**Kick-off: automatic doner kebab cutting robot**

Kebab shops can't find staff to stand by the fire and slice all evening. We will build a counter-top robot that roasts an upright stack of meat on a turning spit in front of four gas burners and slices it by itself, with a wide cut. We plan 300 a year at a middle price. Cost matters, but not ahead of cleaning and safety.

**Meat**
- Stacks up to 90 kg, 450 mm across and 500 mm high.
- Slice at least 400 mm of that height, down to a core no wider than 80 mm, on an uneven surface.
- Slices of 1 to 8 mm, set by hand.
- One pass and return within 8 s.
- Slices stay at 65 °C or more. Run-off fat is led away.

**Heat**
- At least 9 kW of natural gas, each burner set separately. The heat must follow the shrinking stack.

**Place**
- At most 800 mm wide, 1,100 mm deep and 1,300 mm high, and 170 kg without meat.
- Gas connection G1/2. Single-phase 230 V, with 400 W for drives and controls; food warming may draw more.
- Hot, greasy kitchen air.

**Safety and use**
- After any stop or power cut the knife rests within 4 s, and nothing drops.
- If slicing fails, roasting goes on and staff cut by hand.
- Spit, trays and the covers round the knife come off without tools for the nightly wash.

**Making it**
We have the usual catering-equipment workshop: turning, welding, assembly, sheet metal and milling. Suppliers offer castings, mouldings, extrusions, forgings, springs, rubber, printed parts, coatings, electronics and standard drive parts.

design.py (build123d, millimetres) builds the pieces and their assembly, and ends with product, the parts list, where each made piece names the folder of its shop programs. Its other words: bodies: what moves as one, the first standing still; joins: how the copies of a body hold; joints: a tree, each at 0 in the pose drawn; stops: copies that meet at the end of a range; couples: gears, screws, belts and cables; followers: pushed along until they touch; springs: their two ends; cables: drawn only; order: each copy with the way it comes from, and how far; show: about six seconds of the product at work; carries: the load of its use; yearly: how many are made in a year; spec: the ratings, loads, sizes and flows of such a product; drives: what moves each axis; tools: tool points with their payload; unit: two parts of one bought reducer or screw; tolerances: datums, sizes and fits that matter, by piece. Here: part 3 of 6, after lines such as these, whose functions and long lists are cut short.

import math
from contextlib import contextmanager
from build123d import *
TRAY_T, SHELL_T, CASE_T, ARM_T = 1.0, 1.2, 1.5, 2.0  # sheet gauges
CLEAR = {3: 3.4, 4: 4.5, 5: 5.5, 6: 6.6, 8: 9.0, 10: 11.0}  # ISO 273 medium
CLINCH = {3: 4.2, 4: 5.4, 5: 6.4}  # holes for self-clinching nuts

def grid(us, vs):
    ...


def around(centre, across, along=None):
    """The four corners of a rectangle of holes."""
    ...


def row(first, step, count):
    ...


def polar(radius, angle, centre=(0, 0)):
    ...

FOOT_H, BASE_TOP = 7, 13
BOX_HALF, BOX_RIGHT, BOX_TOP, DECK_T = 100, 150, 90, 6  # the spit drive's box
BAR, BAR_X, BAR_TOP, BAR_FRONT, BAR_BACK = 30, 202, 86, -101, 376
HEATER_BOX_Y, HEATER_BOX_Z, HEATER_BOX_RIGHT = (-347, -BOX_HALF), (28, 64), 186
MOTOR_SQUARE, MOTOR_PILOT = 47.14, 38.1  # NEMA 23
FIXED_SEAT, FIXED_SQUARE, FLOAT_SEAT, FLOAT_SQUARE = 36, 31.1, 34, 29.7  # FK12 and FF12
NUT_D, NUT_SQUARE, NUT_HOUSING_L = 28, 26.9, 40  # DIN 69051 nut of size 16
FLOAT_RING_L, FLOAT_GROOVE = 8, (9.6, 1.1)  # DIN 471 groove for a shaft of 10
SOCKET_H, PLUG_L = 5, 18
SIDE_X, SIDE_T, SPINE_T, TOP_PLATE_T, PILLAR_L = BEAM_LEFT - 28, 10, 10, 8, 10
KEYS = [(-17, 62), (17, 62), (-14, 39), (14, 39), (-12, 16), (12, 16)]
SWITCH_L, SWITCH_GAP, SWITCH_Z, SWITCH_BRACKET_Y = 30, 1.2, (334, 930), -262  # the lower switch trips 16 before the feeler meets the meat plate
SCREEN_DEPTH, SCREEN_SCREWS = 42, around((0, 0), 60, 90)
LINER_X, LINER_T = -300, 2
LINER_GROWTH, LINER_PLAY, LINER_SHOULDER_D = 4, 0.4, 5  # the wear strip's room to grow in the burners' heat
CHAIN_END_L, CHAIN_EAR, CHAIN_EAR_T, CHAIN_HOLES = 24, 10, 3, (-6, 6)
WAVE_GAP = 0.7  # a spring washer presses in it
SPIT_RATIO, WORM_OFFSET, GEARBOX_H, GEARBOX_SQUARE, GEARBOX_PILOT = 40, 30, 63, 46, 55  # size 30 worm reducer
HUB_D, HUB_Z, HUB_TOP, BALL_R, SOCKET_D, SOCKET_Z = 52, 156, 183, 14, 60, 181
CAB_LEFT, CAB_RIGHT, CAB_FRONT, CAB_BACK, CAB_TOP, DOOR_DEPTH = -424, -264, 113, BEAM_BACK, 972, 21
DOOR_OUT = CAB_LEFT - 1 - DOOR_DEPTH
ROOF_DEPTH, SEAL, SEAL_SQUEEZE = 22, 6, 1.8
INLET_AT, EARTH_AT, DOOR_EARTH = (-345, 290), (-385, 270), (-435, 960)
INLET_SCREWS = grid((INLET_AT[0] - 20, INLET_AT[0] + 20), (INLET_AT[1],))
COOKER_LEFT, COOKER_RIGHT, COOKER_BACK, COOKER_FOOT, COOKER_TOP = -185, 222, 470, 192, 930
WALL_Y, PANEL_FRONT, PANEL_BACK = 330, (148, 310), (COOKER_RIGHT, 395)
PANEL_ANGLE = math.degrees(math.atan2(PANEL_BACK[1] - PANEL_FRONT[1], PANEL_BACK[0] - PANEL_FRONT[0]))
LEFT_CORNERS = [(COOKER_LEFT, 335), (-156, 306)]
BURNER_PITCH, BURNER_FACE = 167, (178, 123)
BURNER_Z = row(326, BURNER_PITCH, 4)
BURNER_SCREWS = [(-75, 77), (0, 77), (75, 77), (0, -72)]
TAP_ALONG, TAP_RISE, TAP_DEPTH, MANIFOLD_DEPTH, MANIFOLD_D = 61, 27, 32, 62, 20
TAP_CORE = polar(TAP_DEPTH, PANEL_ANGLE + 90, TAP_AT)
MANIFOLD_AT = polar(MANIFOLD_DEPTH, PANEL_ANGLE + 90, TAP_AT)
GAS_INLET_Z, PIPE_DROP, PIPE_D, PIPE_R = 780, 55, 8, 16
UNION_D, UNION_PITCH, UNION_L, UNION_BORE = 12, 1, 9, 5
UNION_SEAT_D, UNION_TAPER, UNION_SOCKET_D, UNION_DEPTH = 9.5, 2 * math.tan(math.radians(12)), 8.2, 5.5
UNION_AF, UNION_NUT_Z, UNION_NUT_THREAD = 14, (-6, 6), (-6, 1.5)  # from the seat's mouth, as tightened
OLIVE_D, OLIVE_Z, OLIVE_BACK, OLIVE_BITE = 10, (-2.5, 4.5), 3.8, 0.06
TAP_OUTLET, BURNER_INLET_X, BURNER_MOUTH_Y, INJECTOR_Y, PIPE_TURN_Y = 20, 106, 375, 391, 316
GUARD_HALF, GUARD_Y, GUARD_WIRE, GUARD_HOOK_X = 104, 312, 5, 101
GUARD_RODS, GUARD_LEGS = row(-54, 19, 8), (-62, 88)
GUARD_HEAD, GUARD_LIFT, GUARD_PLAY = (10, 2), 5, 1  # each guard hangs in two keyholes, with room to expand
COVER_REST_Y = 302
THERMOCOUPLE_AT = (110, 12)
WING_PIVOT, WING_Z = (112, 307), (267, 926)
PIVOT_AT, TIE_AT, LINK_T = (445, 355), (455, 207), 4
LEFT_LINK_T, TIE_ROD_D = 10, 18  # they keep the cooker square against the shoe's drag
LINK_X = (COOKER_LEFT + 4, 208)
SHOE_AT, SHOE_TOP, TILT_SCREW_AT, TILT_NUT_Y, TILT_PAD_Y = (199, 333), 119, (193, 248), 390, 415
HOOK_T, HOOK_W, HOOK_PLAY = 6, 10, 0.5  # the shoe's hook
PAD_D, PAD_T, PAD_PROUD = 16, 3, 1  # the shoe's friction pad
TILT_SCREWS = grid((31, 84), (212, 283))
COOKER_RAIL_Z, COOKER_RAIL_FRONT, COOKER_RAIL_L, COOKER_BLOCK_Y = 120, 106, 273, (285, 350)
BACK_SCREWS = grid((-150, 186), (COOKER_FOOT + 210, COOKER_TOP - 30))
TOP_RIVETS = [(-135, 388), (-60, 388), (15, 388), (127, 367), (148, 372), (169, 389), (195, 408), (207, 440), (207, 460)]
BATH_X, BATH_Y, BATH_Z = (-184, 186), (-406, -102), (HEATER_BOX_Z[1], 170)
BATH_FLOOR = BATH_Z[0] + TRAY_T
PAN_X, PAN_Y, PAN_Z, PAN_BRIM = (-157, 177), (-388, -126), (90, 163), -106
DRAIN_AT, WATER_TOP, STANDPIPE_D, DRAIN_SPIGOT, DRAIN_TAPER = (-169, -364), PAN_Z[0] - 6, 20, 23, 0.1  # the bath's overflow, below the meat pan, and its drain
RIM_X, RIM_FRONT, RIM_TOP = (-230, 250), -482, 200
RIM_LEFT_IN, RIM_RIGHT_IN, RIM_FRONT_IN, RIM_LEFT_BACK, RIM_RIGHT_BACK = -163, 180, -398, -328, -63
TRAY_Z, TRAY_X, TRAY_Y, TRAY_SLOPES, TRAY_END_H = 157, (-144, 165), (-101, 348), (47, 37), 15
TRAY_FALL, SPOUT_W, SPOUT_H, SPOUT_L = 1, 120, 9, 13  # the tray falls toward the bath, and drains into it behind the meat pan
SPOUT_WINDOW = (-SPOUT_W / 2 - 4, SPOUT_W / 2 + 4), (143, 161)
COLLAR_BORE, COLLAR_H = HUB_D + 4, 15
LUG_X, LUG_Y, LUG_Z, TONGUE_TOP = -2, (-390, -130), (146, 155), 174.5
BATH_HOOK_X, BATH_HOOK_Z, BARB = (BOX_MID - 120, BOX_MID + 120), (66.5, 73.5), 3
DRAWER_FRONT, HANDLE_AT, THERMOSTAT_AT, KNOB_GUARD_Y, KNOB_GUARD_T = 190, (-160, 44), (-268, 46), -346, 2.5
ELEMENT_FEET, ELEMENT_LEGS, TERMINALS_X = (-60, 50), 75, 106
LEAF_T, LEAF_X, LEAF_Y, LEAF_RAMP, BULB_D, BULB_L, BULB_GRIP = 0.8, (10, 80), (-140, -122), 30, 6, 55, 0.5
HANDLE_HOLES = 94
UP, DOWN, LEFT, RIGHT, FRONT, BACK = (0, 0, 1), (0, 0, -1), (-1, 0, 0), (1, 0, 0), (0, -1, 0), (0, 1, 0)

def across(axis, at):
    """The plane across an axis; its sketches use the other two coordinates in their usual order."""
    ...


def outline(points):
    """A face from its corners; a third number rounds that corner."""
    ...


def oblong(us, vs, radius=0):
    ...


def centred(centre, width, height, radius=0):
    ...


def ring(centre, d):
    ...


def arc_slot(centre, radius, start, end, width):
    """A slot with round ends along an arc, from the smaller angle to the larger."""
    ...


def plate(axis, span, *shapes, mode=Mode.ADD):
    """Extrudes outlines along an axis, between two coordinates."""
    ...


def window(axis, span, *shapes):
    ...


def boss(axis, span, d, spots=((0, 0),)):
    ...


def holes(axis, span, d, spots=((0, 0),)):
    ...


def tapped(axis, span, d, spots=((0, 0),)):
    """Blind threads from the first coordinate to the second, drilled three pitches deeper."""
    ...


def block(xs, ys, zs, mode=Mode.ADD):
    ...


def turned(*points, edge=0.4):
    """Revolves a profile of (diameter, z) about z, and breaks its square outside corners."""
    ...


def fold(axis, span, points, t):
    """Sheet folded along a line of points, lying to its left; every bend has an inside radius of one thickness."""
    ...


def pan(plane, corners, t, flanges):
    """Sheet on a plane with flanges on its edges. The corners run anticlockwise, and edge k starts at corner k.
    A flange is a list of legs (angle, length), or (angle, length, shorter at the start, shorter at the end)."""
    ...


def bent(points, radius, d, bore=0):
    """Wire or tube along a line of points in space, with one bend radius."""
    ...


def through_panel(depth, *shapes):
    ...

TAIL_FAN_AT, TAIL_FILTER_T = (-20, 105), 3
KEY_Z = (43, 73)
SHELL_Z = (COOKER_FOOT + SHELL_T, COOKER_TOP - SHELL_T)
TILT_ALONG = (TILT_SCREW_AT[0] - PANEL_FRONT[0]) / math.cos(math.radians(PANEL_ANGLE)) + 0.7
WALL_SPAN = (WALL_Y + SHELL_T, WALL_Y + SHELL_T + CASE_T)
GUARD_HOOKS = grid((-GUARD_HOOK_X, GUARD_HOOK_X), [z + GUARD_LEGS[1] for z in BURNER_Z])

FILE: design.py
def make_burner_wall():
    with BuildPart() as part:
        plate("y", WALL_SPAN, oblong((-132, 132), SHELL_Z))
        window("y", WALL_SPAN, *(centred((0, z), BURNER_FACE[0] + 9, BURNER_FACE[1] + 9, 2) for z in BURNER_Z))
        holes("y", WALL_SPAN, CLEAR[4], [(x, z + v) for z in BURNER_Z for x, v in BURNER_SCREWS])
        holes("y", WALL_SPAN, GUARD_HEAD[0] + 0.6, [(x, z + GUARD_LIFT) for x, z in GUARD_HOOKS])
        window("y", WALL_SPAN, *(centred(spot, GUARD_WIRE + 2 * GUARD_PLAY, GUARD_WIRE, 1) for spot in GUARD_HOOKS))
        holes("y", WALL_SPAN, 6.2, [(THERMOCOUPLE_AT[0], z + THERMOCOUPLE_AT[1]) for z in BURNER_Z])
    return part.part


def cooker_outline(back):
    x, y = WING_PIVOT
    return [(COOKER_LEFT, back), (*LEFT_CORNERS[0], 2), (*LEFT_CORNERS[1], 2), (-x - 10, y - 6, 3), (-x + 6, y - 6, 4), (-x + 6, WALL_Y - 10, 2),
            (x - 6, WALL_Y - 10, 2), (x - 6, y - 6, 4), (x + 10, y - 6, 3), (*PANEL_FRONT, 2), (*PANEL_BACK, 2), (COOKER_RIGHT, back)]


def make_cooker_top():
    span = (SHELL_Z[1], COOKER_TOP)
    with BuildPart() as part:
        plate("z", span, cooker_outline(COOKER_BACK))
        holes("z", span, 5.2, [(-WING_PIVOT[0], WING_PIVOT[1]), WING_PIVOT])
        holes("z", span, CLEAR[6], [MANIFOLD_AT])
        holes("z", span, 3.2, TOP_RIVETS)
    return part.part


def make_top_stiffener():
    """Riveted under the cooker's top against the burners' heat."""
    span = (SHELL_Z[1] - SHELL_T, SHELL_Z[1])
    with BuildPart() as part:
        plate("z", span, [(-150, 376, 3), (100, 376, 3), (120, 356, 3), (140, 356, 3), (216, 405, 3), (216, 466, 3), (196, 466, 3), (196, 420, 3), (150, 382, 3), (115, 384, 3), (105, 400, 3), (-150, 400, 3)])
        holes("z", span, 3.2, TOP_RIVETS)
    return part.part


def make_cooker_bottom():
    span = (COOKER_FOOT, SHELL_Z[0])
    corner = polar(76, PANEL_ANGLE, PANEL_FRONT)
    with BuildPart() as part:
        plate("z", span, [(-168, 412, 3), (-168, 340, 2), (COOKER_LEFT, 340, 1), (*LEFT_CORNERS[0], 2), (*LEFT_CORNERS[1], 2), (-140, 298, 3), (135, 298, 3),
                          (*PANEL_FRONT, 2), (*corner, 2), (corner[0], 412, 3)])
        holes("z", span, CLEAR[6], [MANIFOLD_AT])
    return part.part


def make_cooker_back():
    span = (COOKER_BACK, COOKER_BACK + TRAY_T)
    with BuildPart() as part:
        plate("y", span, oblong((COOKER_LEFT + 6, COOKER_RIGHT - 6), (COOKER_FOOT + 30, COOKER_TOP - 4), 3))
        window("y", span, *(centred((x, z + v), 80, 6, 3) for x in (-70, 30) for z in BURNER_Z for v in (-14, 0, 14)))  # air for the burners
        holes("y", span, CLEAR[4], BACK_SCREWS)
        holes("y", span, GAS_INLET_D + 1, [(MANIFOLD_AT[0], GAS_INLET_Z)])
    return part.part


def make_wing_bracket():
    """About the wing's pivot."""
    with BuildPart() as part:
        fold("x", (-7, 7), [(22, WING_Z[0] - ARM_T), (-8, WING_Z[0] - ARM_T), (-8, SHELL_Z[0])], ARM_T)
        holes("z", (WING_Z[0] - 2 * ARM_T, WING_Z[0] - ARM_T), 5.2)
    return part.part


def make_cover_rest():
    """Its prongs take the burners' cleaning cover."""
    span = (COVER_REST_Y, COVER_REST_Y + ARM_T)
    with BuildPart() as part:
        edge = [(x + u, z, 1) for x in (30, -30) for u, z in ((9, 262), (3.5, 303), (-3.5, 303), (-6, 262))]
        plate("y", span, [(-98, SHELL_Z[0]), (98, SHELL_Z[0]), (98, 262, 3), *edge, (-98, 262, 3)])
        holes("y", span, 9, [(0, BURNER_Z[0] + BURNER_SCREWS[-1][1])])  # for a burner's screw
    return part.part


DRIP_FLOOR = [(248, 208), (COVER_REST_Y, 230)]  # the underside of the drip tray's floor


def make_drip_bearer():
    """Stands out from the cover rest, under the drip tray's floor."""
    (y, z), (back, top) = DRIP_FLOOR
    rise = (top - z) / (back - y)
    tip, root = ((spot, z + (spot - y) * rise) for spot in (y + 6, back - 3))
    with BuildPart() as part:
        plate("x", (-ARM_T / 2, ARM_T / 2), [(back, 214), (back, root[1]), root, tip, (tip[0], tip[1] - 4)])
    return part.part


def make_drip_tray():
    """It lies on two bearers, and lifts off by hand. Two hooks keep it on the cover rest's top edge, outside the prongs."""
    front, back = COVER_REST_Y - 1.1, COVER_REST_Y + ARM_T + 1.1  # room for the bends
    with BuildPart() as part:
        fold("x", (-98, 98), [(241, 216), *DRIP_FLOOR, (front, 262), (back, 262), (back, 254)], TRAY_T)
        window("y", (front - 2, back + 2), oblong((-45, 45), (248, 270), 3))
    return part.part


RIGHT_WING = [(105, 299), (153, 292), (161, 299)]
LEFT_WING = [(-203, 240), (-189, 269), (-105, 299)]


def make_right_wing():
    with BuildPart() as part:
        fold("z", WING_Z, RIGHT_WING, TRAY_T)
    return part.part


def make_left_wing():
    with BuildPart() as part:
        fold("z", WING_Z, LEFT_WING, TRAY_T)
    return part.part


def make_wing_tab():
    """About the wing's pivot."""
    with BuildPart() as part:
        plate("z", (0, ARM_T), [(-7, 6, 6), (-7, -10, 2), (24, -20, 2), (30, -12, 2), (6, 6, 6)])
        holes("z", (0, ARM_T), 5.2)
    return part.part


def make_wing_pin():
    with BuildPart() as part:
        turned((0, 20), (6, 20), (6, 0), (5, 0), (5, -12), (0, -12), edge=0.4)
    return part.part


def make_guard_bar():
    with BuildPart() as part:
        boss("z", (-GUARD_HALF, GUARD_HALF), GUARD_WIRE)
    return part.part


HOOK_R, HOOK_Y, HOOK_END = 7.5, GUARD_Y + GUARD_WIRE, WALL_SPAN[1] + GUARD_HEAD[1]
GUARD_HOOK = [(0, WALL_SPAN[0], GUARD_LEGS[0]), *((0, HOOK_Y, z) for z in GUARD_LEGS), (0, HOOK_END, GUARD_LEGS[1])]


def make_guard_hook():
    """Its headed upper leg hangs in the burner wall, and its lower one leans on it; about the middle of its burner."""
    with BuildPart() as part:
        bent(GUARD_HOOK, HOOK_R, GUARD_WIRE)
        boss("y", (WALL_SPAN[1], HOOK_END), GUARD_HEAD[0], [(0, GUARD_LEGS[1])])
    return part.part


MANIFOLD_Z = (SHELL_Z[0] + 3, SHELL_Z[1] - 3)


def make_manifold():
    """About its axis; x points at the taps."""
    with BuildPart() as part:
        boss("z", MANIFOLD_Z, MANIFOLD_D)
        holes("z", MANIFOLD_Z, MANIFOLD_D - 4)
        holes("x", (0, 12), 5, [(0, z + TAP_RISE) for z in BURNER_Z])
        with Locations(Rot(0, 0, 180 - PANEL_ANGLE) * Pos(MANIFOLD_D / 2, 0, GAS_INLET_Z) * Rot(0, 90, 0)):
            Cylinder(7, 14, mode=Mode.SUBTRACT)
    return part.part


def make_manifold_plug():
    with BuildPart() as part:
        turned((0, 0), (MANIFOLD_D, 0), (MANIFOLD_D, 3), (MANIFOLD_D - 4.1, 3), (MANIFOLD_D - 4.1, 20), (0, 20))
        tapped("z", (0, 11), 6)
    return part.part


GAS_INLET_L, GAS_INLET_D, GAS_FLATS, GAS_FLATS_AF = 108, 25, (76, 88), 22


def make_gas_inlet():
    """z = 0 is the manifold's axis. Its neck is set into the tube, with room for the torch all round.
    Its end is threaded G1/2, ISO 228, and a spanner holds it by the flats behind the cooker."""
    with BuildPart() as part:
        turned((11, 6), (13.9, 6), (13.9, 18), (GAS_INLET_D, 26), (GAS_INLET_D, GAS_FLATS[1]), (20.9, GAS_FLATS[1]), (20.9, GAS_INLET_L), (11, GAS_INLET_L), edge=0.4)
        for side in (-1, 1):
            block((side * GAS_FLATS_AF / 2, side * GAS_INLET_D), (-10, 10), GAS_FLATS, Mode.SUBTRACT)
    return part.part


GAS_PIPE = [(0, 0, UNION_DEPTH - TAP_OUTLET), (0, 0, -PIPE_DROP),
            *((BURNER_INLET_X - TAP_CORE[0], y - TAP_CORE[1], -PIPE_DROP) for y in (PIPE_TURN_Y, BURNER_MOUTH_Y + UNION_DEPTH))]


def make_gas_pipe():
    """From a tap's outlet to its burner's injector; about the tap's core. Each end runs straight for two lengths of its union nut."""
    with BuildPart() as part:
        bent(GAS_PIPE, PIPE_R, PIPE_D, PIPE_D - 2)
    return part.part


def make_tilt_bracket():
    start = polar(SHELL_T, PANEL_ANGLE + 90, polar(22, PANEL_ANGLE, PANEL_FRONT))
    corner = polar((TILT_NUT_Y - start[1]) / math.sin(math.radians(PANEL_ANGLE)), PANEL_ANGLE, start)
    with BuildPart() as part:
        fold("z", (203, 292), [start, corner, (TILT_SCREW_AT[0] - 16, corner[1])], 3)
        through_panel(5, *(ring(spot, CLINCH[4]) for spot in TILT_SCREWS))
        through_panel(5, centred((TILT_ALONG - 2, TILT_SCREW_AT[1]), 26, 13, 6.5))
        holes("y", (corner[1] - 3, corner[1]), CLEAR[8], [TILT_SCREW_AT])
    return part.part


LINK_HEAD = [(463, 372, 12), (TILT_PAD_Y + 12, 372, 12)]


def make_right_link():
    outer = Plane((LINK_X[1] + LINK_T, 0, 0), x_dir=FRONT, z_dir=LEFT)
    corners = [(320, SHOE_TOP), (346, SHOE_TOP), (346, 131, 1), (354, 131, 2), (358, 120, 3), (376, 116, 6), (410, 134, 20), (420, 176, 10), (466, 194, 8), *LINK_HEAD,
               (TILT_PAD_Y + 12, 266, 1), (TILT_PAD_Y, 266), (TILT_PAD_Y, 230), (TILT_PAD_Y + 12, 230, 1),
               (TILT_PAD_Y + 12, 206, 4), (420, 194, 4), (385, 165, 10), (378, 150, 10), (350, 142, 6), (320, 138, 3)]
    corners = [(-y, *rest) for y, *rest in corners][::-1]
    with BuildPart() as part:
        pan(outer, corners, LINK_T, {len(corners) - 2: [(90, 24)], 7: [(90, 30)]})
        holes("x", (LINK_X[1], LINK_X[1] + LINK_T), CLEAR[8], [PIVOT_AT, TIE_AT])
        holes("z", (SHOE_TOP, SHOE_TOP + LINK_T), CLEAR[6], [SHOE_AT])
    return part.part


COOKER_BLOCK_SCREWS = [spot for y in COOKER_BLOCK_Y for spot in around((y, COOKER_RAIL_Z), 25)]


def make_left_link():
    span = (LINK_X[0], LINK_X[0] + LEFT_LINK_T)
    with BuildPart() as part:
        plate("x", span, [(264, 102, 4), (400, 102, 20), (466, 180, 20), *LINK_HEAD, (TILT_PAD_Y + 12, 250, 30), (345, 138, 20), (264, 138, 4)])
        holes("x", span, CLEAR[8], [PIVOT_AT, TIE_AT])
        holes("x", span, CLEAR[3], COOKER_BLOCK_SCREWS)
    return part.part


TIE_ROD_L = LINK_X[1] - LINK_X[0] - LEFT_LINK_T


def make_tie_rod():
    with BuildPart() as part:
        boss("z", (0, TIE_ROD_L), TIE_ROD_D)
        tapped("z", (0, 16), 8)
        tapped("z", (TIE_ROD_L, TIE_ROD_L - 16), 8)
    return part.part


BUSH_REACH = {"Left bush": LINK_X[0] - COOKER_LEFT + 0.2, "Right bush": COOKER_RIGHT - LINK_X[1] - LINK_T + 0.2}


def pivot_bush(reach):
    with BuildPart() as part:
        turned((8.2, 0), (12, 0), (12, reach), (16, reach), (16, reach + 1), (8.2, reach + 1), edge=0)
    return part.part


def make_left_bush():
    return pivot_bush(BUSH_REACH["Left bush"])


def make_right_bush():
    return pivot_bush(BUSH_REACH["Right bush"])


def make_shoe():
    """z = 0 is the side bar, which it stands on with its pad."""
    top = SHOE_TOP - BAR_TOP
    with BuildPart() as part:
        turned((0, PAD_T), (PAD_D + 0.2, PAD_T), (PAD_D + 0.2, PAD_PROUD), (20, PAD_PROUD), (20, top), (0, top))
        tapped("z", (top, top - 14), 6)
    return part.part


def make_shoe_hook():
    """From the shoe round the side bar's inner face and under it, so that the cooker's right side can't lift"""
    inner, under, root = BAR_X - BAR / 2 - 1, BAR_TOP - BAR - HOOK_PLAY, BAR_TOP + 2
    with BuildPart() as part:
        plate("y", (SHOE_AT[1] - HOOK_T / 2, SHOE_AT[1] + HOOK_T / 2), [
            (SHOE_AT[0] - 10, root), (SHOE_AT[0] - 10, root + 16), (inner - HOOK_W, root + 6, 6), (inner - HOOK_W, under - HOOK_W, 6),
            (BAR_X, under - HOOK_W, 3), (BAR_X, under, 1), (inner, under, 1), (inner, root, 1)])
    return part.part


def make_shoe_pad():
    with BuildPart() as part:
        boss("z", (0, PAD_T), PAD_D)
    return part.part


# ---------------------------------------------------------------- trays

def trough(xs, ys, zs, *back):
    """Front, floor and back of a vessel; its ends are welded on watertight."""
    fold("x", (xs[0] + TRAY_T, xs[1] - TRAY_T), [(ys[0], zs[1]), (ys[0], zs[0]), (ys[1], zs[0]), *back], TRAY_T)


def trough_end(ys, zs, grip=False):
    with BuildPart() as part:
        plate("x", (0, TRAY_T), oblong(ys, zs, 2 * TRAY_T)[:2] + oblong(ys, zs)[2:])
        if grip:
            window("x", (0, TRAY_T), centred((sum(ys) / 2, PAN_Z[1] - 18), 90, 20, 10))  # hand hole
    return part.part


def make_bath():
    """The rear tray's spout passes through its back, high over the water."""
    with BuildPart() as part:
        trough(BATH_X, BATH_Y, BATH_Z, (BATH_Y[1], BATH_Z[1]))
        window("y", (BATH_Y[1] - TRAY_T, BATH_Y[1]), oblong(*SPOUT_WINDOW, 3))
        holes("z", (BATH_Z[0], BATH_FLOOR), DRAIN_SPIGOT + 0.2, [DRAIN_AT])
    return part.part


def make_bath_end():
    return trough_end(BATH_Y, BATH_Z)


def make_drain():
    """z = 0 is the bath's floor, ahead of the heater box. Its nozzle takes a 22 mm hose to the fat can"""
    foot = STANDPIPE_D - 12 * DRAIN_TAPER
    with BuildPart() as part:
        turned((STANDPIPE_D, 0), (DRAIN_SPIGOT, 0), (DRAIN_SPIGOT, -TRAY_T), (26, -TRAY_T), (26, -6), (22, -6), (22, -19), (20, -22), (17, -22), (17, -12), (foot, -12))
    return part.part


def make_standpipe():
    """Its taper plugs the drain. Spare water and the fat that floats on it run off over its top; pulled out, it empties the bath"""
    top = WATER_TOP - BATH_FLOOR
    with BuildPart() as part:
        turned((16, -10), (STANDPIPE_D - 10 * DRAIN_TAPER, -10), (STANDPIPE_D, 0), (STANDPIPE_D, top), (16, top))
    return part.part


def make_bath_hook():
    """Its foot laps the bath's back. It drops into the cross beam, and keeps the bath from sliding and tipping"""
    (low, high), barb, foot = BATH_HOOK_Z, 3.5 - BOX_HALF, (-CASE_T / 2, 25)
    with BuildPart() as part:
        fold("z", (low - BARB, high), [(foot[0], barb + 5), (foot[0], BATH_Y[1]), (foot[1], BATH_Y[1])], CASE_T)
        plate("x", foot, [(BATH_Y[1], low), (barb, low), (barb, low - BARB, 1), (barb + 5, low - BARB, 2), (barb + 5, high, 3), (BATH_Y[1], high)], mode=Mode.INTERSECT)
    return part.part


def make_bath_ledge():
    """Keeps the meat pan off the bath's floor"""
    with BuildPart() as part:
        fold("x", (-160, 160), [(14, PAN_Z[0]), (0, PAN_Z[0]), (0, BATH_FLOOR), (14, BATH_FLOOR)], TRAY_T)
    return part.part


def make_rim_lug():
    """A strap on the bath's wall, y = 0, that takes a rim's tongue."""
    with BuildPart() as part:
        fold("z", LUG_Z, [(14, 0), (6.5, 0), (6.5, -7), (-6.5, -7), (-6.5, 0), (-14, 0)], TRAY_T)
    return part.part


def make_meat_pan():
    """It takes the slices, and lifts straight out between the rims. Its brim roofs the spout, and its floor drains into the bath."""
    with BuildPart() as part:
        trough(PAN_X, PAN_Y, PAN_Z, *((y, PAN_Z[1] - TRAY_T) for y in (PAN_Y[1], PAN_BRIM)))
        holes("z", (PAN_Z[0], PAN_Z[0] + TRAY_T), 8, grid(row(-130, 40, 8), row(-366, 67, 4)))  # clear of the bath's ledges
    return part.part


def make_pan_end():
    return trough_end(PAN_Y, PAN_Z, grip=True)


def make_tall_pan_end():
    return trough_end(PAN_Y, (PAN_Z[0], PAN_Z[1] + 15), grip=True)


def make_strainer():
    """Keeps the slices out of their own juice."""
    top = Plane((0, 0, PAN_Z[0] + 16), x_dir=RIGHT, z_dir=DOWN)
    xs, ys = (PAN_X[0] + 4, PAN_X[1] - 4), (PAN_Y[0] + 4, PAN_Y[1] - 4)
    with BuildPart() as part:
        pan(top, oblong(xs, (-ys[1], -ys[0])), TRAY_T, {0: [(90, 15)], 2: [(90, 15)]})
        holes("z", (PAN_Z[0], PAN_Z[0] + 16), 8, grid(row(sum(xs) / 2 - 135, 30, 10), row(sum(ys) / 2 - 105, 30, 8)))
    return part.part


def make_pan_lid():
    top = Plane((0, 0, PAN_Z[1] + TRAY_T), x_dir=RIGHT, z_dir=DOWN)
    with BuildPart() as part:
        pan(top, oblong((PAN_X[0] + 4, RIM_RIGHT_IN - 2), (-PAN_BRIM - 2.4, -PAN_Y[0] + 2.4)), TRAY_T, {0: [(90, 5)], 2: [(90, 10)]})
        window("z", (PAN_Z[1], PAN_Z[1] + TRAY_T), centred((24, -368), 38, 10, 5))
    return part.part


RIM_FOOT, RIM_KNEE = PAN_Z[1] + 2, BATH_Z[1] + 2
RIM_RUNS = {"Left rim": RIM_LEFT_IN - RIM_X[0], "Front rim": RIM_FRONT_IN - RIM_FRONT, "Right rim": RIM_X[1] - RIM_RIGHT_IN}


def rim(length, run, lead, trail, foot=RIM_FOOT):
    """A sloped rim along x from 0, leaning toward -y. It reaches over the bath's wall, and its leg drips inside."""
    rise = RIM_TOP - RIM_KNEE
    pan(Plane.XZ, oblong((0, length), (foot, RIM_KNEE)), TRAY_T, {2: [(math.degrees(math.atan2(run, rise)), math.hypot(run, rise), -trail, -lead)]})
    brim = Plane((0, -run, RIM_TOP), x_dir=RIGHT, z_dir=(0, rise, run)).offset(-2)
    for x, way in ((-lead, 1), (length + trail, -1)):
        if not 0 <= x <= length:  # half of a rounded outer corner
            nick = outline([(x + way * u, v) for u, v in ((-2, -1), (15, -1), (15, 0), (9, 0.4), (6, 1.8), (3.6, 4), (-2, 4))])
            extrude(brim.location * nick, amount=4, dir=brim.z_dir, mode=Mode.SUBTRACT)


def make_front_rim():
    with BuildPart() as part:
        rim(RIM_RIGHT_IN - RIM_LEFT_IN, RIM_RUNS["Front rim"], RIM_RUNS["Left rim"], RIM_RUNS["Right rim"])
    return part.part


def make_right_rim():
    """The bath's back passes through a notch, whose flanks lead drops away from it into the bath and the rear tray."""
    wall, top = BATH_Y[1] - TRAY_T / 2 - RIM_FRONT_IN, BATH_Z[1] + 0.3
    with BuildPart() as part:
        rim(RIM_RIGHT_BACK - RIM_FRONT_IN, RIM_RUNS["Right rim"], RIM_RUNS["Front rim"], 0)
        window("y", (-2, 2), [(wall - 8, RIM_FOOT - 1), (wall + 8, RIM_FOOT - 1), (wall + 1.5, top), (wall - 1.5, top)])
    return part.part


def make_left_rim():
    with BuildPart() as part:
        rim(RIM_LEFT_BACK - RIM_FRONT_IN, RIM_RUNS["Left rim"], 0, RIM_RUNS["Front rim"], LUG_Z[1])
    return part.part


def make_rim_tongue():
    """Under a rim's slope, outside the bath; its shoulders stand on a lug."""
    side = [(5, LUG_Z[0] + 1, 2), (5, LUG_Z[1]), (12, LUG_Z[1]), (12, TONGUE_TOP)]
    with BuildPart() as part:
        plate("y", (-TRAY_T, 0), side + [(-x, *rest) for x, *rest in side[::-1]])
    return part.part


def make_rim_dam():
    """Closes the back of a side rim; along the slope."""
    with BuildPart() as part:
        plate("z", (0, TRAY_T), [(0, 0), (53, 0), (53, 9, 4), (0, 9, 4)])
    return part.part


TRAY = Pos(0, TRAY_Y[1], TRAY_Z) * Rot(TRAY_FALL, 0, 0) * Pos(0, -TRAY_Y[1], -TRAY_Z)


def make_rear_tray():
    """Drawn level. Both sides are low at the back, where the tilted cooker passes over them; the right one is highest behind the rim."""
    (left, right), (front, back) = TRAY_SLOPES, TRAY_Y
    wastes = [(TRAY_X[0], 180 - left, [(51, 130), (51, back), (22, back), (22, 170, 10)]),
              (TRAY_X[1], right, [(28, front), (85, front), (85, back), (26, back), (37, 235), (77, -10, 10), (28, RIM_RIGHT_BACK + 1, 5)])]
    with BuildPart() as part:
        pan(across("z", TRAY_Z), oblong(TRAY_X, (front + TRAY_T, back - TRAY_T)), TRAY_T, {1: [(right, 78)], 3: [(left, 45)]})
        for x, angle, waste in wastes:
            along, up = polar(1, angle)
            slope = Plane((x, 0, TRAY_Z), x_dir=(along, 0, up), z_dir=(-up, 0, along)).offset(-2)
            extrude(slope.location * outline(waste), amount=4, dir=slope.z_dir, mode=Mode.SUBTRACT)
        holes("z", (TRAY_Z, TRAY_Z + TRAY_T), COLLAR_BORE)
    return part.part


def tray_end(y):
    spread = [TRAY_END_H / math.tan(math.radians(angle)) for angle in TRAY_SLOPES]
    top = TRAY_Z + TRAY_END_H
    plate("y", (y, y + TRAY_T), [*((x, TRAY_Z, 2 * TRAY_T) for x in TRAY_X), (TRAY_X[1] + spread[1], top), (TRAY_X[0] - spread[0], top)])


def make_tray_back():
    with BuildPart() as part:
        tray_end(TRAY_Y[1] - TRAY_T)
    return part.part


def make_tray_front():
    with BuildPart() as part:
        tray_end(TRAY_Y[0])
        window("y", (TRAY_Y[0], TRAY_Y[0] + TRAY_T), oblong((-SPOUT_W / 2, SPOUT_W / 2), (TRAY_Z, TRAY_Z + SPOUT_H)))
    return part.part


def make_spout():
    """It runs on from the tray's floor, under the lid and into the bath"""
    half, root = SPOUT_W / 2, TRAY_Y[0] + TRAY_T
    with BuildPart() as part:
        fold("y", (root - SPOUT_L, root), [(-half, TRAY_Z + SPOUT_H), (-half, TRAY_Z), (half, TRAY_Z), (half, TRAY_Z + SPOUT_H)], TRAY_T)
    return part.part


def make_tray_collar():
    """It stands higher than the tray's front wall. Its top is narrower than the spit's socket, whose fat drips outside it."""
    with BuildPart() as part:
        turned((COLLAR_BORE, 0), (63, 0), (63, 1), (SOCKET_D - 2, COLLAR_H), (COLLAR_BORE, COLLAR_H), edge=0)
    return part.part


DRAWER_Y, DRAWER_Z, DRAWER_H = (HEATER_BOX_Y[0] + 3.5, HEATER_BOX_Y[1] - 3.5), HEATER_BOX_Z[0] + ARM_T, 30
DRAWER_FLOOR, ELEMENT_Y = DRAWER_Z + TRAY_T, sum(DRAWER_Y) / 2
ELEMENT_Z = DRAWER_FLOOR + 18
CORD_AT, DRAWER_EARTH = (170, 45), (125, -200)
ELEMENT_STUDS = grid([x + 1 for x in ELEMENT_FEET], (ELEMENT_Y,))
TERMINAL_STUDS = grid((TERMINALS_X - 10,), (ELEMENT_Y - 45, ELEMENT_Y + 45))


def make_drawer():
    with BuildPart() as part:
        pan(across("z", DRAWER_Z), oblong((-150, DRAWER_FRONT), DRAWER_Y), TRAY_T, {k: [(90, DRAWER_H)] for k in (0, 2, 3)})
        holes("z", (DRAWER_Z, DRAWER_FLOOR), 4, [*ELEMENT_STUDS, *TERMINAL_STUDS, DRAWER_EARTH])
        holes("y", (DRAWER_Y[1] - TRAY_T, DRAWER_Y[1]), 12.2, [CORD_AT])
    return part.part


def make_terminal_cover():
    """Shuts in the thermostat, the element's ends and the cord, and laps the drawer's walls; it comes off with a spanner only"""
    top, span = DRAWER_Z + DRAWER_H, (TERMINALS_X - 20, TERMINALS_X + 1.5)
    notch = [(-4.5, DRAWER_Z), (-4.5, ELEMENT_Z + 4.5, 4.5), (4.5, ELEMENT_Z + 4.5, 4.5), (4.5, DRAWER_FLOOR + 2.5), (50, DRAWER_FLOOR + 2.5), (50, DRAWER_Z)]
    with BuildPart() as part:
        fold("y", DRAWER_Y, [(span[0], DRAWER_FLOOR), (TERMINALS_X, DRAWER_FLOOR), (TERMINALS_X, top), (DRAWER_FRONT, top)], TRAY_T)
        window("x", span, *([(ELEMENT_Y + side * (ELEMENT_LEGS + y), *rest) for y, *rest in notch] for side in (-1, 1)))
        window("x", span, *(oblong((y - 1.5, y + 1.5), (DRAWER_Z, top + TRAY_T)) for y in DRAWER_Y))
        holes("z", (DRAWER_FLOOR, DRAWER_FLOOR + TRAY_T), CLEAR[4], TERMINAL_STUDS)
    return part.part


BULB_AT = (LEAF_X[0] + 7, LEAF_Y[0] + 4, BATH_Z[0] - LEAF_T - (BULB_D - BULB_GRIP) / 2)


def make_sensor_leaf():
    """It springs against the bath's floor. Its curled side grips the thermostat's bulb, and shades it from the element"""
    ramp = (BATH_Z[0] - DRAWER_FLOOR - LEAF_T) / math.sin(math.radians(LEAF_RAMP))
    with BuildPart() as part:
        pan(Plane((0, 0, BATH_Z[0]), x_dir=RIGHT, z_dir=DOWN), oblong(LEAF_X, (-LEAF_Y[1], -LEAF_Y[0])), LEAF_T,
            {1: [(LEAF_RAMP, 8)], 2: [(90, BULB_D - BULB_GRIP + 2 * LEAF_T), (90, 8)], 3: [(LEAF_RAMP, ramp), (-LEAF_RAMP, 20)]})
    return part.part


HANDLE_SCREWS = grid((HANDLE_AT[0] - HANDLE_HOLES / 2, HANDLE_AT[0] + HANDLE_HOLES / 2), (HANDLE_AT[1],))


def make_drawer_front():
    span = (DRAWER_FRONT, DRAWER_FRONT + ARM_T)
    with BuildPart() as part:
        pan(across("x", DRAWER_FRONT), [(-318, 21), (-103, 21), (-103, 70), (KNOB_GUARD_Y, 70), (KNOB_GUARD_Y, DRAWER_Z), (-318, DRAWER_Z, 1)], ARM_T, {0: [(90, 20)]})
        holes("x", span, CLEAR[6], HANDLE_SCREWS)
        holes("x", span, 10.2, [THERMOSTAT_AT])
    return part.part


def make_knob_guard():
    with BuildPart() as part:
        plate("y", (KNOB_GUARD_Y - KNOB_GUARD_T, KNOB_GUARD_Y), oblong((DRAWER_FRONT, 230), (35, 84), 2))
    return part.part


# ---------------------------------------------------------------- bought parts, to their catalogue sizes

HEADS = {  # diameter and height
    "Cap screw": {3: (5.5, 3), 4: (7, 4), 5: (8.5, 5), 6: (10, 6), 8: (13, 8)},
    "Button screw": {3: (5.7, 1.65), 4: (7.6, 2.2), 5: (9.5, 2.75), 6: (10.5, 3.3), 8: (14, 4.4)},
    "Hex bolt": {5: (8, 3.5), 6: (10, 4)},
}
KEY_AF = {"Cap screw": {3: 2.5, 4: 3, 5: 4, 6: 5, 8: 6}, "Button screw": {3: 2, 4: 2.5, 5: 3, 6: 4, 8: 5}, "Set screw": {3: 1.5, 5: 2.5, 6: 3}}


def hexagon(af):
    return [polar(af / math.sqrt(3), 60 * k) for k in range(6)]


def make_screw(kind, d, length):
    with BuildPart() as part:
        boss("z", (-length, 0), d)
        head, high = HEADS[kind][d] if kind in HEADS else (d, 0)
        if kind == "Cap screw":
            boss("z", (0, high), head)
        elif kind == "Button screw":
            turned((0, 0), (head, 0), (head, 0.15 * high), (0.85 * head, 0.55 * high), (0.55 * head, high), (0, high), edge=0)
        elif kind == "Hex bolt":
            plate("z", (0, high), hexagon(head))
        if kind in KEY_AF:
            window("z", (high - 0.4 * d, high), hexagon(KEY_AF[kind][d]))
    return part.part


def make_washer_screw():
    """M3 x 14; z = 0 is the underside of its captive washer."""
    with BuildPart() as part:
        turned((0, -13.5), (3, -13.5), (3, 0), (7, 0), (7, 0.5), (5.5, 0.5), (5.5, 3.5), (0, 3.5), edge=0)
        window("z", (2.3, 3.5), hexagon(KEY_AF["Cap screw"][3]))
    return part.part


def make_pillar():
    with BuildPart() as part:
        plate("z", (0, PILLAR_L), hexagon(7))
        boss("z", (-6, 0), 4)
        holes("z", (PILLAR_L - 7, PILLAR_L), 4)
    return part.part


def make_seal_strip(length):
    with BuildPart() as part:
        plate("z", (0, length), centred((0, 0), SEAL, SEAL))
    return part.part


def make_chain_end(wide, deep, off, wall, hole):
    """An energy chain's end bracket, along y; z = 0 is the face that its ear is screwed to."""
    span = (-CHAIN_END_L / 2, CHAIN_END_L / 2)
    with BuildPart() as part:
        plate("y", span, centred((0, off), wide, deep))
        block((wall - wide / 2, wide / 2), span, (0, off))
        block((0, wide / 2 + CHAIN_EAR), span, (0, CHAIN_EAR_T))
        window("y", span, centred((0, off), wide - 2 * wall, deep - 2 * wall))
        holes("z", (0, CHAIN_EAR_T), hole, grid(((wide + CHAIN_EAR) / 2,), CHAIN_HOLES))
    return part.part

def make_nut(d, af, high):
    with BuildPart() as part:
        plate("z", (0, high), hexagon(af))
        holes("z", (0, high), d)
    return part.part


def make_sleeve(bore, d, length):
    """Spacers, bearing rings, seals, pins and magnets."""
    with BuildPart() as part:
        boss("z", (0, length), d)
        if bore:
            holes("z", (0, length), bore)
    return part.part


def make_clinch_nut(d, across_body, high):
    with BuildPart() as part:
        turned((d, -0.9), (CLINCH[d], -0.9), (CLINCH[d], 0), (across_body, 0), (across_body, high), (d, high), edge=0)
    return part.part


CLIP_WALL, CLIP_REACH = 2, 8


def make_cable_clip(d):
    """A P-clip about its screw; the cables run along x, beside it toward +y."""
    centre = (d / 2 + CLIP_REACH, d / 2 + CLIP_WALL)
    with BuildPart() as part:
        plate("z", (0, CLIP_WALL), oblong((-6, 6), (-4.5, centre[0]), 1))
        boss("x", (-6, 6), d + 2 * CLIP_WALL - 0.2, [centre])
        holes("x", (-6, 6), d - 0.2, [(centre[0], centre[1] + 0.05)])
        holes("z", (0, CLIP_WALL), CLEAR[4])
    return part.part


LUG_T, LUG_REACH, LUG_HIGH = 0.8, 15, 3.5


def make_earth_lug(d):
    with BuildPart() as part:
        boss("z", (0, LUG_T), 2 * d)
        block((0, LUG_REACH), (-2, 2), (0, LUG_T))
        block((LUG_REACH - 6, LUG_REACH + 2), (-2, 2), (0, LUG_HIGH))
        holes("z", (0, LUG_T), d + 0.3)
    return part.part


def make_grommet(hole, grip):
    """z = 0 is the face that its flange lies on; its lip springs out behind the wall."""
    with BuildPart() as part:
        turned((hole - 2, 1.5), (hole + 3, 1.5), (hole + 3, 0), (hole, 0), (hole, -grip), (hole + 0.8, -grip), (hole - 1, -grip - 1.5), (hole - 2, -grip - 1.5), edge=0)
    return part.part


def make_spring_pin(length, neck):
    with BuildPart() as part:
        turned((0, 0), (3, 0), (3, neck - 1), (1.6, neck - 0.6), (1.6, neck + 0.6), (3, neck + 1), (3, length), (0, length), edge=0)
    return part.part


def make_circlip(bore, d, t, lug_at, lug_d, eye):
    lugs, gap = grid((-lug_at[0], lug_at[0]), lug_at[1:]), lug_at[0] - lug_d / 2 - 0.1
    with BuildPart() as part:
        boss("z", (0, t), d)
        boss("z", (0, t), lug_d, lugs)
        holes("z", (0, t), bore)
        holes("z", (0, t), eye, lugs)
        window("z", (0, t), oblong((-gap, gap), (0, d)))
    return part.part


RIVET_DOME = [(0, 1.8), (2, 1.62), (3.8, 1.05), (5.3, 0), (3, 0)]


def make_rivet(grip):
    with BuildPart() as part:
        turned(*RIVET_DOME, *((d, -grip - z) for d, z in RIVET_DOME[::-1]), edge=0)
    return part.part


def make_shoulder_rivet():
    """z = 0 is the cover's outer face, on which its tail is set. Its shoulder leaves the wear strip free under its head."""
    under = -SHELL_T - LINER_T - LINER_PLAY
    with BuildPart() as part:
        turned(*RIVET_DOME, (3, -SHELL_T), (LINER_SHOULDER_D, -SHELL_T), (LINER_SHOULDER_D, under), (9, under), (9, under - 1), (0, under - 1), edge=0)
    return part.part


def make_spring_washer():
    """Bowed, and drawn a tenth into each of the faces that it presses."""
    rim, crown = -0.25, WAVE_GAP + 0.1
    with BuildPart() as part:
        arcs = [Edge.make_three_point_arc((-8, rim + rise), (0, crown - 0.4 + rise), (8, rim + rise)) for rise in (0, 0.4)]
        plate("y", (-8, 8), Face(Wire([*arcs, *(Edge.make_line(arcs[0] @ end, arcs[1] @ end) for end in (0, 1))])))
        plate("z", (-1, 2), ring((0, 0), 14), mode=Mode.INTERSECT)
        holes("z", (-1, 2), 8.4)
    return part.part


def make_e_clip():
    with BuildPart() as part:
        boss("z", (0, 0.7), 12)
        holes("z", (0, 0.7), 6)
        window("z", (0, 0.7), oblong((-2.63, 2.63), (0, 7)))
    return part.part


def make_ball(d):
    with BuildPart() as part:
        Sphere(d / 2)
    return part.part


def make_key():
    with BuildPart() as part:
        plate("x", (4, 9), oblong((-2.5, 2.5), KEY_Z, 2.5))
    return part.part


def make_foot():
    with BuildPart() as part:
        turned((0, 0), (32, 0), (32, 3), (18, 5.5), (14, FOOT_H), (6, FOOT_H), (6, BASE_TOP), (0, BASE_TOP), edge=0)
    return part.part


def make_rail(width, high, length, stations, d):
    """Along y from 0, on z = 0."""
    with BuildPart() as part:
        half, waist = width / 2, width / 2 - 1.5
        side = [(half, 0), (half, 0.35 * high), (waist, 0.45 * high), (waist, 0.65 * high), (half, 0.75 * high), (half, high)]
        plate("y", (0, length), side + [(-x, z) for x, z in side[::-1]])
        holes("z", (0, high), CLEAR[d], grid((0,), stations))
        holes("z", (high - d - 1.5, high), HEADS["Cap screw"][d][0] + 0.7, grid((0,), stations))
    return part.part


def make_rail_block(width, high, length, rail, d, spots):
    with BuildPart() as part:
        block((-width / 2, width / 2), (-length / 2, length / 2), (4, high))
        half, waist, top = rail[0] / 2 + 0.03, rail[0] / 2 - 1.47, rail[1]
        side = [(half, 0), (half, 0.35 * top + 0.05), (waist, 0.45 * top + 0.05), (waist, 0.65 * top - 0.05), (half, 0.75 * top - 0.05), (half, top + 0.3)]
        window("y", (-length, length), side + [(-x, z) for x, z in side[::-1]])
        holes("z", (high - d - 2, high), d, spots)
    return part.part


def make_ball_screw(thread):
    """z = 0 is the shoulder of its fixed end. A circlip keeps the bearing on its floating end."""
    (core, wide), clip = FLOAT_GROOVE, thread + FLOAT_RING_L
    with BuildPart() as part:
        turned((0, -54), (10, -54), (10, -39), (12, -39), (12, 0), (16, 0), (16, thread), (10, thread),
               (10, clip), (core, clip), (core, clip + wide), (10, clip + wide), (10, thread + 11), (0, thread + 11))
    return part.part


def make_ball_nut(length):
    """Its flange lies on the housing's end."""
    with BuildPart() as part:
        boss("z", (NUT_HOUSING_L + 10 - length, NUT_HOUSING_L), NUT_D)
        boss("z", (NUT_HOUSING_L, NUT_HOUSING_L + 10), 48)
        for side in (-1, 1):
            block((side * 20, side * 25), (-25, 25), (NUT_HOUSING_L, NUT_HOUSING_L + 10), Mode.SUBTRACT)
        holes("z", (NUT_HOUSING_L + 10 - length, NUT_HOUSING_L + 10), 16.06)
        holes("z", (NUT_HOUSING_L, NUT_HOUSING_L + 10), CLEAR[5], around((0, 0), NUT_SQUARE))
    return part.part


def make_fixed_unit():
    with BuildPart() as part:
        plate("z", (-10, 0), centred((0, 0), 44, 44, 6))
        boss("z", (-27, -10), FIXED_SEAT)
        holes("z", (-27, 0), 19.06)
        holes("z", (-21, -6), 24.06)
        holes("z", (-10, 0), CLEAR[4], around((0, 0), FIXED_SQUARE))
    return part.part


def make_fixed_sleeve():
    """The inner rings, collars and lock nut of the fixed unit."""
    with BuildPart() as part:
        turned((12, 0), (19, 0), (19, -6.03), (24, -6.03), (24, -20.97), (19, -20.97), (19, -37), (12, -37), edge=0)
    return part.part


def make_floating_unit():
    with BuildPart() as part:
        plate("z", (1, 8), centred((0, 0), 42, 42, 6))
        boss("z", (8, 15), FLOAT_SEAT)
        holes("z", (0, 15), 16.06)
        holes("z", (FLOAT_RING_L, 15), 26)
        holes("z", (1, 8), CLEAR[4], around((0, 0), FLOAT_SQUARE))
    return part.part


SCREW_COUPLING_SIZE, KNIFE_COUPLING_SIZE = (25, 30, 8.5), (20, 27, 6.6)  # diameter, length, offset of its screws


def clamp_screws(d, length, offset):
    return [(offset, -3, -5.5), (offset, -3, 5 - length)]


def make_coupling(d, length, offset, bores):
    """Two slit hubs and the spider between them."""
    spots = [(x, z) for x, _, z in clamp_screws(d, length, offset)]
    with BuildPart() as part:
        turned((bores[0], 0), (14, 0), (14, -1), (d, -1), (d, -length), (bores[1], -length), (bores[1], -length / 2), (bores[0], -length / 2), edge=0)
        for span, across_slit in (((-10, 0), (-10.8, -10)), ((-length, 9 - length), (9 - length, 9.8 - length))):
            block((0, d), (-0.5, 0.5), span, Mode.SUBTRACT)
            block((0, d), (-d, d), across_slit, Mode.SUBTRACT)
        holes("y", (-d, -3), 5.9, spots)
        holes("y", (-3, 0), CLEAR[3], spots)
        holes("y", (0, d), 3, spots)
    return part.part


MOTOR_FLANGE_T = 5


def make_motor_plug():
    """z = 0 is the motor's side."""
    with BuildPart() as part:
        turned((12, 0), (15, 0), (15, 11), (10, PLUG_L), (0, PLUG_L), (0, SOCKET_H + 0.6), (12, SOCKET_H + 0.6), edge=0)
    return part.part


def make_motor(square, length, sockets):
    """z = 0 is its flange; the shaft points to +z."""
    with BuildPart() as part:
        plate("z", (-length, 0), centred((0, 0), square, square, 3))
        for side, z in sockets:
            boss("x", (side * square / 2, side * (square / 2 + SOCKET_H)), 12, [(0, z)])
        boss("z", (0, 1.6), MOTOR_PILOT)
        window("z", (-length, -MOTOR_FLANGE_T), *(centred(corner, 20, 20, 4) for corner in around((0, 0), MOTOR_SQUARE + 10)))
        holes("z", (10 - length, 1.6), 8.06)
        holes("z", (25 - length, -12), 30.06)
        holes("z", (-MOTOR_FLANGE_T, 0), CLEAR[4], around((0, 0), MOTOR_SQUARE))
    return part.part


def make_rotor(length, shaft=21):
    with BuildPart() as part:
        boss("z", (10.5 - length, shaft), 8)
        boss("z", (25.03 - length, -12.03), 30)
        block((-4, 4), (3.2, 4), (3, shaft), Mode.SUBTRACT)
    return part.part


GEARBOX_FLANGE = -75


def make_gearbox():
    """About its output axis, on the deck's underside."""
    worm = (WORM_OFFSET, -GEARBOX_H / 2)
    with BuildPart() as part:
        plate("z", (-GEARBOX_H, 0), oblong((-40, 40), (-40, 57), 6))
        turned((40, 0), (GEARBOX_PILOT - 0.03, 0), (GEARBOX_PILOT - 0.03, 2.5), (40, 2.5))
        boss("x", (GEARBOX_FLANGE + 8, -40), 44, [worm])
        plate("x", (GEARBOX_FLANGE, GEARBOX_FLANGE + 8), centred(worm, 60, 60, 5))
        holes("z", (-GEARBOX_H, 0), 25.06)
        holes("z", (worm[1] - 8, worm[1] + 8), 41)
        holes("x", (GEARBOX_FLANGE, 30), 18.06, [worm])
        holes("x", (GEARBOX_FLANGE, GEARBOX_FLANGE + 2), MOTOR_PILOT, [worm])
        holes("x", (GEARBOX_FLANGE, GEARBOX_FLANGE + 8), 4, around(worm, MOTOR_SQUARE))
        holes("z", (-12, 0), 6, around((0, 0), GEARBOX_SQUARE))
    return part.part


def make_worm_wheel():
    with BuildPart() as part:
        boss("z", (-GEARBOX_H, 0), 25)
        boss("z", (-GEARBOX_H / 2 - 7.97, -GEARBOX_H / 2 + 7.97), 40.6)
        holes("z", (-GEARBOX_H, 0), 14)
        block((0, 9.3), (-2.5, 2.5), (-GEARBOX_H, 0), Mode.SUBTRACT)
    return part.part


def make_worm():
    with BuildPart() as part:
        boss("z", (3, 29.97 - GEARBOX_FLANGE), 18)
        holes("z", (3, 23), 8)
        block((-4, 4), (3.2, 4), (3, 23))
    return part.part


def make_proximity_switch():
    """z = 0 is its sensing face."""
    with BuildPart() as part:
        boss("z", (-SWITCH_L, 0), 8)
    return part.part


def make_buffer():
    with BuildPart() as part:
        turned((0, -5), (5, -5), (5, 0), (20, 0), (20, 9), (18, 10), (0, 10), edge=0)
    return part.part


def make_fan(side, deep, pitch, d):
    with BuildPart() as part:
        plate("z", (0, deep), centred((0, 0), side, side, 3))
        holes("z", (0, deep - 2), 0.9 * side)
        boss("z", (1, deep), 0.4 * side)
        rings = row(0.2 * side + 3.5, 6, side // 24)  # the finger guard
        window("z", (deep - 2, deep), *(arc_slot((0, 0), r, turn - 45 + 180 / r, turn + 45 - 180 / r, 4.5) for r in rings for turn in row(0, 90, 4)))
        holes("z", (0, deep), d, around((0, 0), pitch))
    return part.part


def make_filter(width, height):
    """Pinched between the grille and its wall."""
    with BuildPart() as part:
        plate("z", (0, 10), centred((0, 0), width, height))
    return part.part


def make_tail_filter():
    with BuildPart() as part:
        plate("z", (0, TAIL_FILTER_T), centred((0, 0), 110, 93))
        holes("z", (0, TAIL_FILTER_T), CLEAR[4], around((0, 0), 50))
    return part.part


def make_screen():
    """z = 0 is the pod's face."""
    with BuildPart() as part:
        plate("z", (0, 6), centred((0, 0), 103.8, 129.8, 2))
        plate("z", (-SCREEN_DEPTH, 0), centred((0, 0), 92, 118, 1))
        holes("z", (-SCREEN_DEPTH, 8 - SCREEN_DEPTH), 4, SCREEN_SCREWS)
        plate("z", (6, 6.5), centred((0, 0), 99, 125, 1))
        window("z", (5, 6.5), centred((0, 0), 64, 82), centred((-42, -35), 2, 5))  # the display and the power lamp
    return part.part


def make_screen_glass():
    with BuildPart() as part:
        plate("z", (5, 5.6), centred((0, 0), 64, 82))
    return part.part


def make_keypad():
    """It has a raised rim, and a lamp beside each key."""
    with BuildPart() as part:
        plate("z", (0, 1.4), [(-28, 0, 3), (28, 0, 3), (35, 77, 3), (0, 92, 70), (-35, 77, 3)])
        window("z", (0.8, 1.4), [(-26, 2, 1), (26, 2, 1), (33, 75.5, 1), (0, 90, 68), (-33, 75.5, 1)])
        boss("z", (0.8, 2.4), 14, KEYS)
        boss("z", (0.8, 1.4), 3, [polar(10, 155, key) for key in KEYS])
    return part.part


def make_pilot_body(head):
    """The bezel and contact block of a 22 mm pilot device; z = 0 is the face it sits on."""
    with BuildPart() as part:
        turned((14, head), (29, head), (29, 0), (22, 0), (22, -40), (0, -40), (0, -8), (14, -8), edge=0)
    return part.part


def make_stop_plate():
    with BuildPart() as part:
        plate("z", (0, 1), centred((0, 0), 41, 50, 3))
        holes("z", (0, 1), 22.3)
    return part.part


def make_stop_button():
    with BuildPart() as part:
        turned((0, -3), (13.9, -3), (13.9, 17), (26, 17), (40, 24), (40, 30), (34, 33), (18, 35), (0, 35.5), edge=0)
    return part.part


def make_selector_knob():
    with BuildPart() as part:
        boss("z", (-8, 6), 13.9)
        plate("z", (6, 16), centred((0, 0), 7, 26, 2))
    return part.part


def make_angle_sensor():
    """It stands on z = 0, and faces the magnet along x."""
    with BuildPart() as part:
        block((-5, 5), (-10, 10), (0, 22))
        holes("z", (0, 8), 3, grid((0,), (-6, 6)))
    return part.part


def make_ball_knob():
    with BuildPart() as part:
        with Locations((0, 0, 18)):
            Sphere(12.5)
        boss("z", (0, 8), 13)
        holes("z", (0, 17), 5)
        holes("z", (0, 2), 5.3)
    return part.part


def make_wing_screw():
    """z = 0 is its tip."""
    with BuildPart() as part:
        boss("z", (0, 8), 6)
        boss("z", (8, 18), 9)
        plate("y", (-2.5, 2.5), oblong((-19, 19), (17, 32), 6))
    return part.part


def make_panel_unit(sizes):
    _, width, height, depth = sizes
    with BuildPart() as part:
        plate("z", (0, depth), centred((0, 0), width, height, 1))
        plate("z", (0, 2), centred((0, 0), 16, height + 20, 2))
        holes("z", (0, 2), CLEAR[4], grid((0,), (-height / 2 - 5, height / 2 + 5)))
    return part.part


def make_driver():
    with BuildPart() as part:
        plate("z", (0, 3), centred((0, 0), 34, 122, 2))
        plate("z", (3, 68), centred((0, 0), 34, 100))
        plate("z", (68, 76), centred((6, -25), 12, 36), centred((6, 22), 12, 44))
        window("z", (6, 68), *(centred((-14, y), 8, 5) for y in row(-42, 12, 8)))
        holes("z", (0, 3), CLEAR[4], grid((0,), (-56, 56)))
    return part.part


def make_mains_inlet():
    with BuildPart() as part:
        plate("z", (0, 3), centred((0, 0), 50, 56, 8))
        plate("z", (-28, 0), centred((0, 0), 27.6, 47.6, 1))
        window("z", (-14, 3), centred((0, -11), 24, 17, 2))
        plate("z", (3, 6), centred((0, 14), 18, 11, 1))
        holes("z", (0, 3), CLEAR[3], [(x - INLET_AT[0], 0) for x, _ in INLET_SCREWS])
    return part.part


def make_hinge_leaf(knuckles):
    """About its pin; the leaf lies toward +x, against y = -5."""
    with BuildPart() as part:
        block((5.2, 20), (-5, -1), (-25, 25))
        for span in knuckles:
            boss("z", span, 9.6)
            block((0, 6), (-4.8, -1), span)
        holes("y", (-5, -1), CLEAR[4], grid((12.5,), (-15, 15)))
        if len(knuckles) == 1:
            holes("z", knuckles[0], 5.06)
        else:
            boss("z", (-25, 25), 5)
    return part.part


def make_lock_body():
    with BuildPart() as part:
        turned((12.06, 4), (28, 4), (28, 0), (22, 0), (22, -22), (12.06, -22), edge=0)
    return part.part


LOCK_BEHIND = DOOR_OUT - CAB_LEFT - CASE_T


def make_lock_barrel():
    with BuildPart() as part:
        boss("z", (LOCK_BEHIND, 3.5), 12)
        plate("z", (LOCK_BEHIND - 2.8, LOCK_BEHIND), centred((0, 0), 8, 8))
        window("z", (0, 3.5), centred((0, 0), 9, 2.5))
        holes("z", (LOCK_BEHIND - 2.8, LOCK_BEHIND + 8), 5)
    return part.part


def make_lock_cam():
    """Its tongue points to +x, behind the cabinet's flange; its ramps draw the door onto the seal."""
    span = (LOCK_BEHIND - 3, LOCK_BEHIND)
    with BuildPart() as part:
        plate("z", span, oblong((-9, 38), (-9, 9), 6))
        window("z", span, centred((0, 0), 8.1, 8.1))
        window("x", (20, 38), *([(side * 2, span[1]), (side * 9, span[1]), (side * 9, span[1] - SEAL_SQUEEZE - 0.5)] for side in (-1, 1)))
    return part.part


def union_spigot(mouth, spot):
    """The male end of a union, open toward -y: its thread, the olive's seat, and the shoulder that the pipe stops on."""
    lead, seat_depth = UNION_PITCH / 2, (UNION_SEAT_D - UNION_SOCKET_D) / UNION_TAPER
    wall = [(UNION_BORE, UNION_L), (UNION_BORE, UNION_DEPTH), (UNION_SOCKET_D, UNION_DEPTH), (UNION_SOCKET_D, seat_depth), (UNION_SEAT_D, 0),
            (UNION_D - 2 * lead, 0), (UNION_D, lead), (UNION_D, UNION_L)]
    centre = (spot[0], mouth, spot[1])
    revolve(Pos(*centre) * outline([(d / 2, y) for d, y in wall]), Axis(centre, BACK))


def make_olive():
    """z = 0 is its seat's mouth, and the pipe leaves toward +z. Drawn as the nut has closed it into the pipe."""
    bore, (nose, tail) = PIPE_D - OLIVE_BITE, OLIVE_Z
    with BuildPart() as part:
        turned((bore, nose), (UNION_SEAT_D + nose * UNION_TAPER, nose), (OLIVE_D, (OLIVE_D - UNION_SEAT_D) / UNION_TAPER),
               (OLIVE_D, OLIVE_BACK), (OLIVE_D - 2 * (tail - OLIVE_BACK), tail), (bore, tail), edge=0)
    return part.part


def make_union_nut():
    """z = 0 is the seat's mouth. Its 45 degree shoulder drives the olive into the seat."""
    with BuildPart() as part:
        plate("z", UNION_NUT_Z, hexagon(UNION_AF))
        holes("z", UNION_NUT_THREAD, UNION_D)
        holes("z", UNION_NUT_Z, UNION_SOCKET_D)
        room = OLIVE_D + 0.4
        shoulder = [(0, 0), (room, 0), (room, OLIVE_BACK - (room - OLIVE_D) / 2), (UNION_SOCKET_D, OLIVE_BACK + (OLIVE_D - UNION_SOCKET_D) / 2), (0, OLIVE_BACK)]
        revolve(Plane.XZ.location * outline([(d / 2, z) for d, z in shoulder]), Axis.Z, mode=Mode.SUBTRACT)
    return part.part


BURNER_MOUTH, BURNER_INLET = BURNER_MOUTH_Y - WALL_SPAN[1], (BURNER_INLET_X, TAP_RISE - PIPE_DROP)


def make_burner():
    """About the middle of its face on the burner wall's back; the injector is on the right.
    Its holder's hexagon stands out behind the box, for a second spanner."""
    inlet = (INJECTOR_Y - WALL_SPAN[1], BURNER_INLET[1])
    with BuildPart() as part:
        plate("y", (0, 3), oblong((-96, 96), (-78, 83), 3))
        plate("y", (-8, 0), centred((0, 0), BURNER_FACE[0] + 8, BURNER_FACE[1] + 8, 2))
        plate("y", (3, 66), centred((0, 0), BURNER_FACE[0] - 3, BURNER_FACE[1] - 3, 8))
        boss("x", (80, BURNER_INLET_X), 12, [inlet])
        plate("y", (BURNER_MOUTH + UNION_L, 76), Pos(*BURNER_INLET) * outline(hexagon(UNION_AF)))
        union_spigot(BURNER_MOUTH, BURNER_INLET)
        window("y", (-8, 1), centred((0, 0), *BURNER_FACE))
        window("y", (1, 64.5), centred((0, 0), BURNER_FACE[0] - 6, BURNER_FACE[1] - 6, 6.5))
        holes("x", (80, BURNER_INLET_X + 3), 4, [inlet])
        holes("y", (BURNER_MOUTH, inlet[0]), UNION_BORE, [BURNER_INLET])
        holes("y", (0, 3), 4, BURNER_SCREWS)
    return part.part
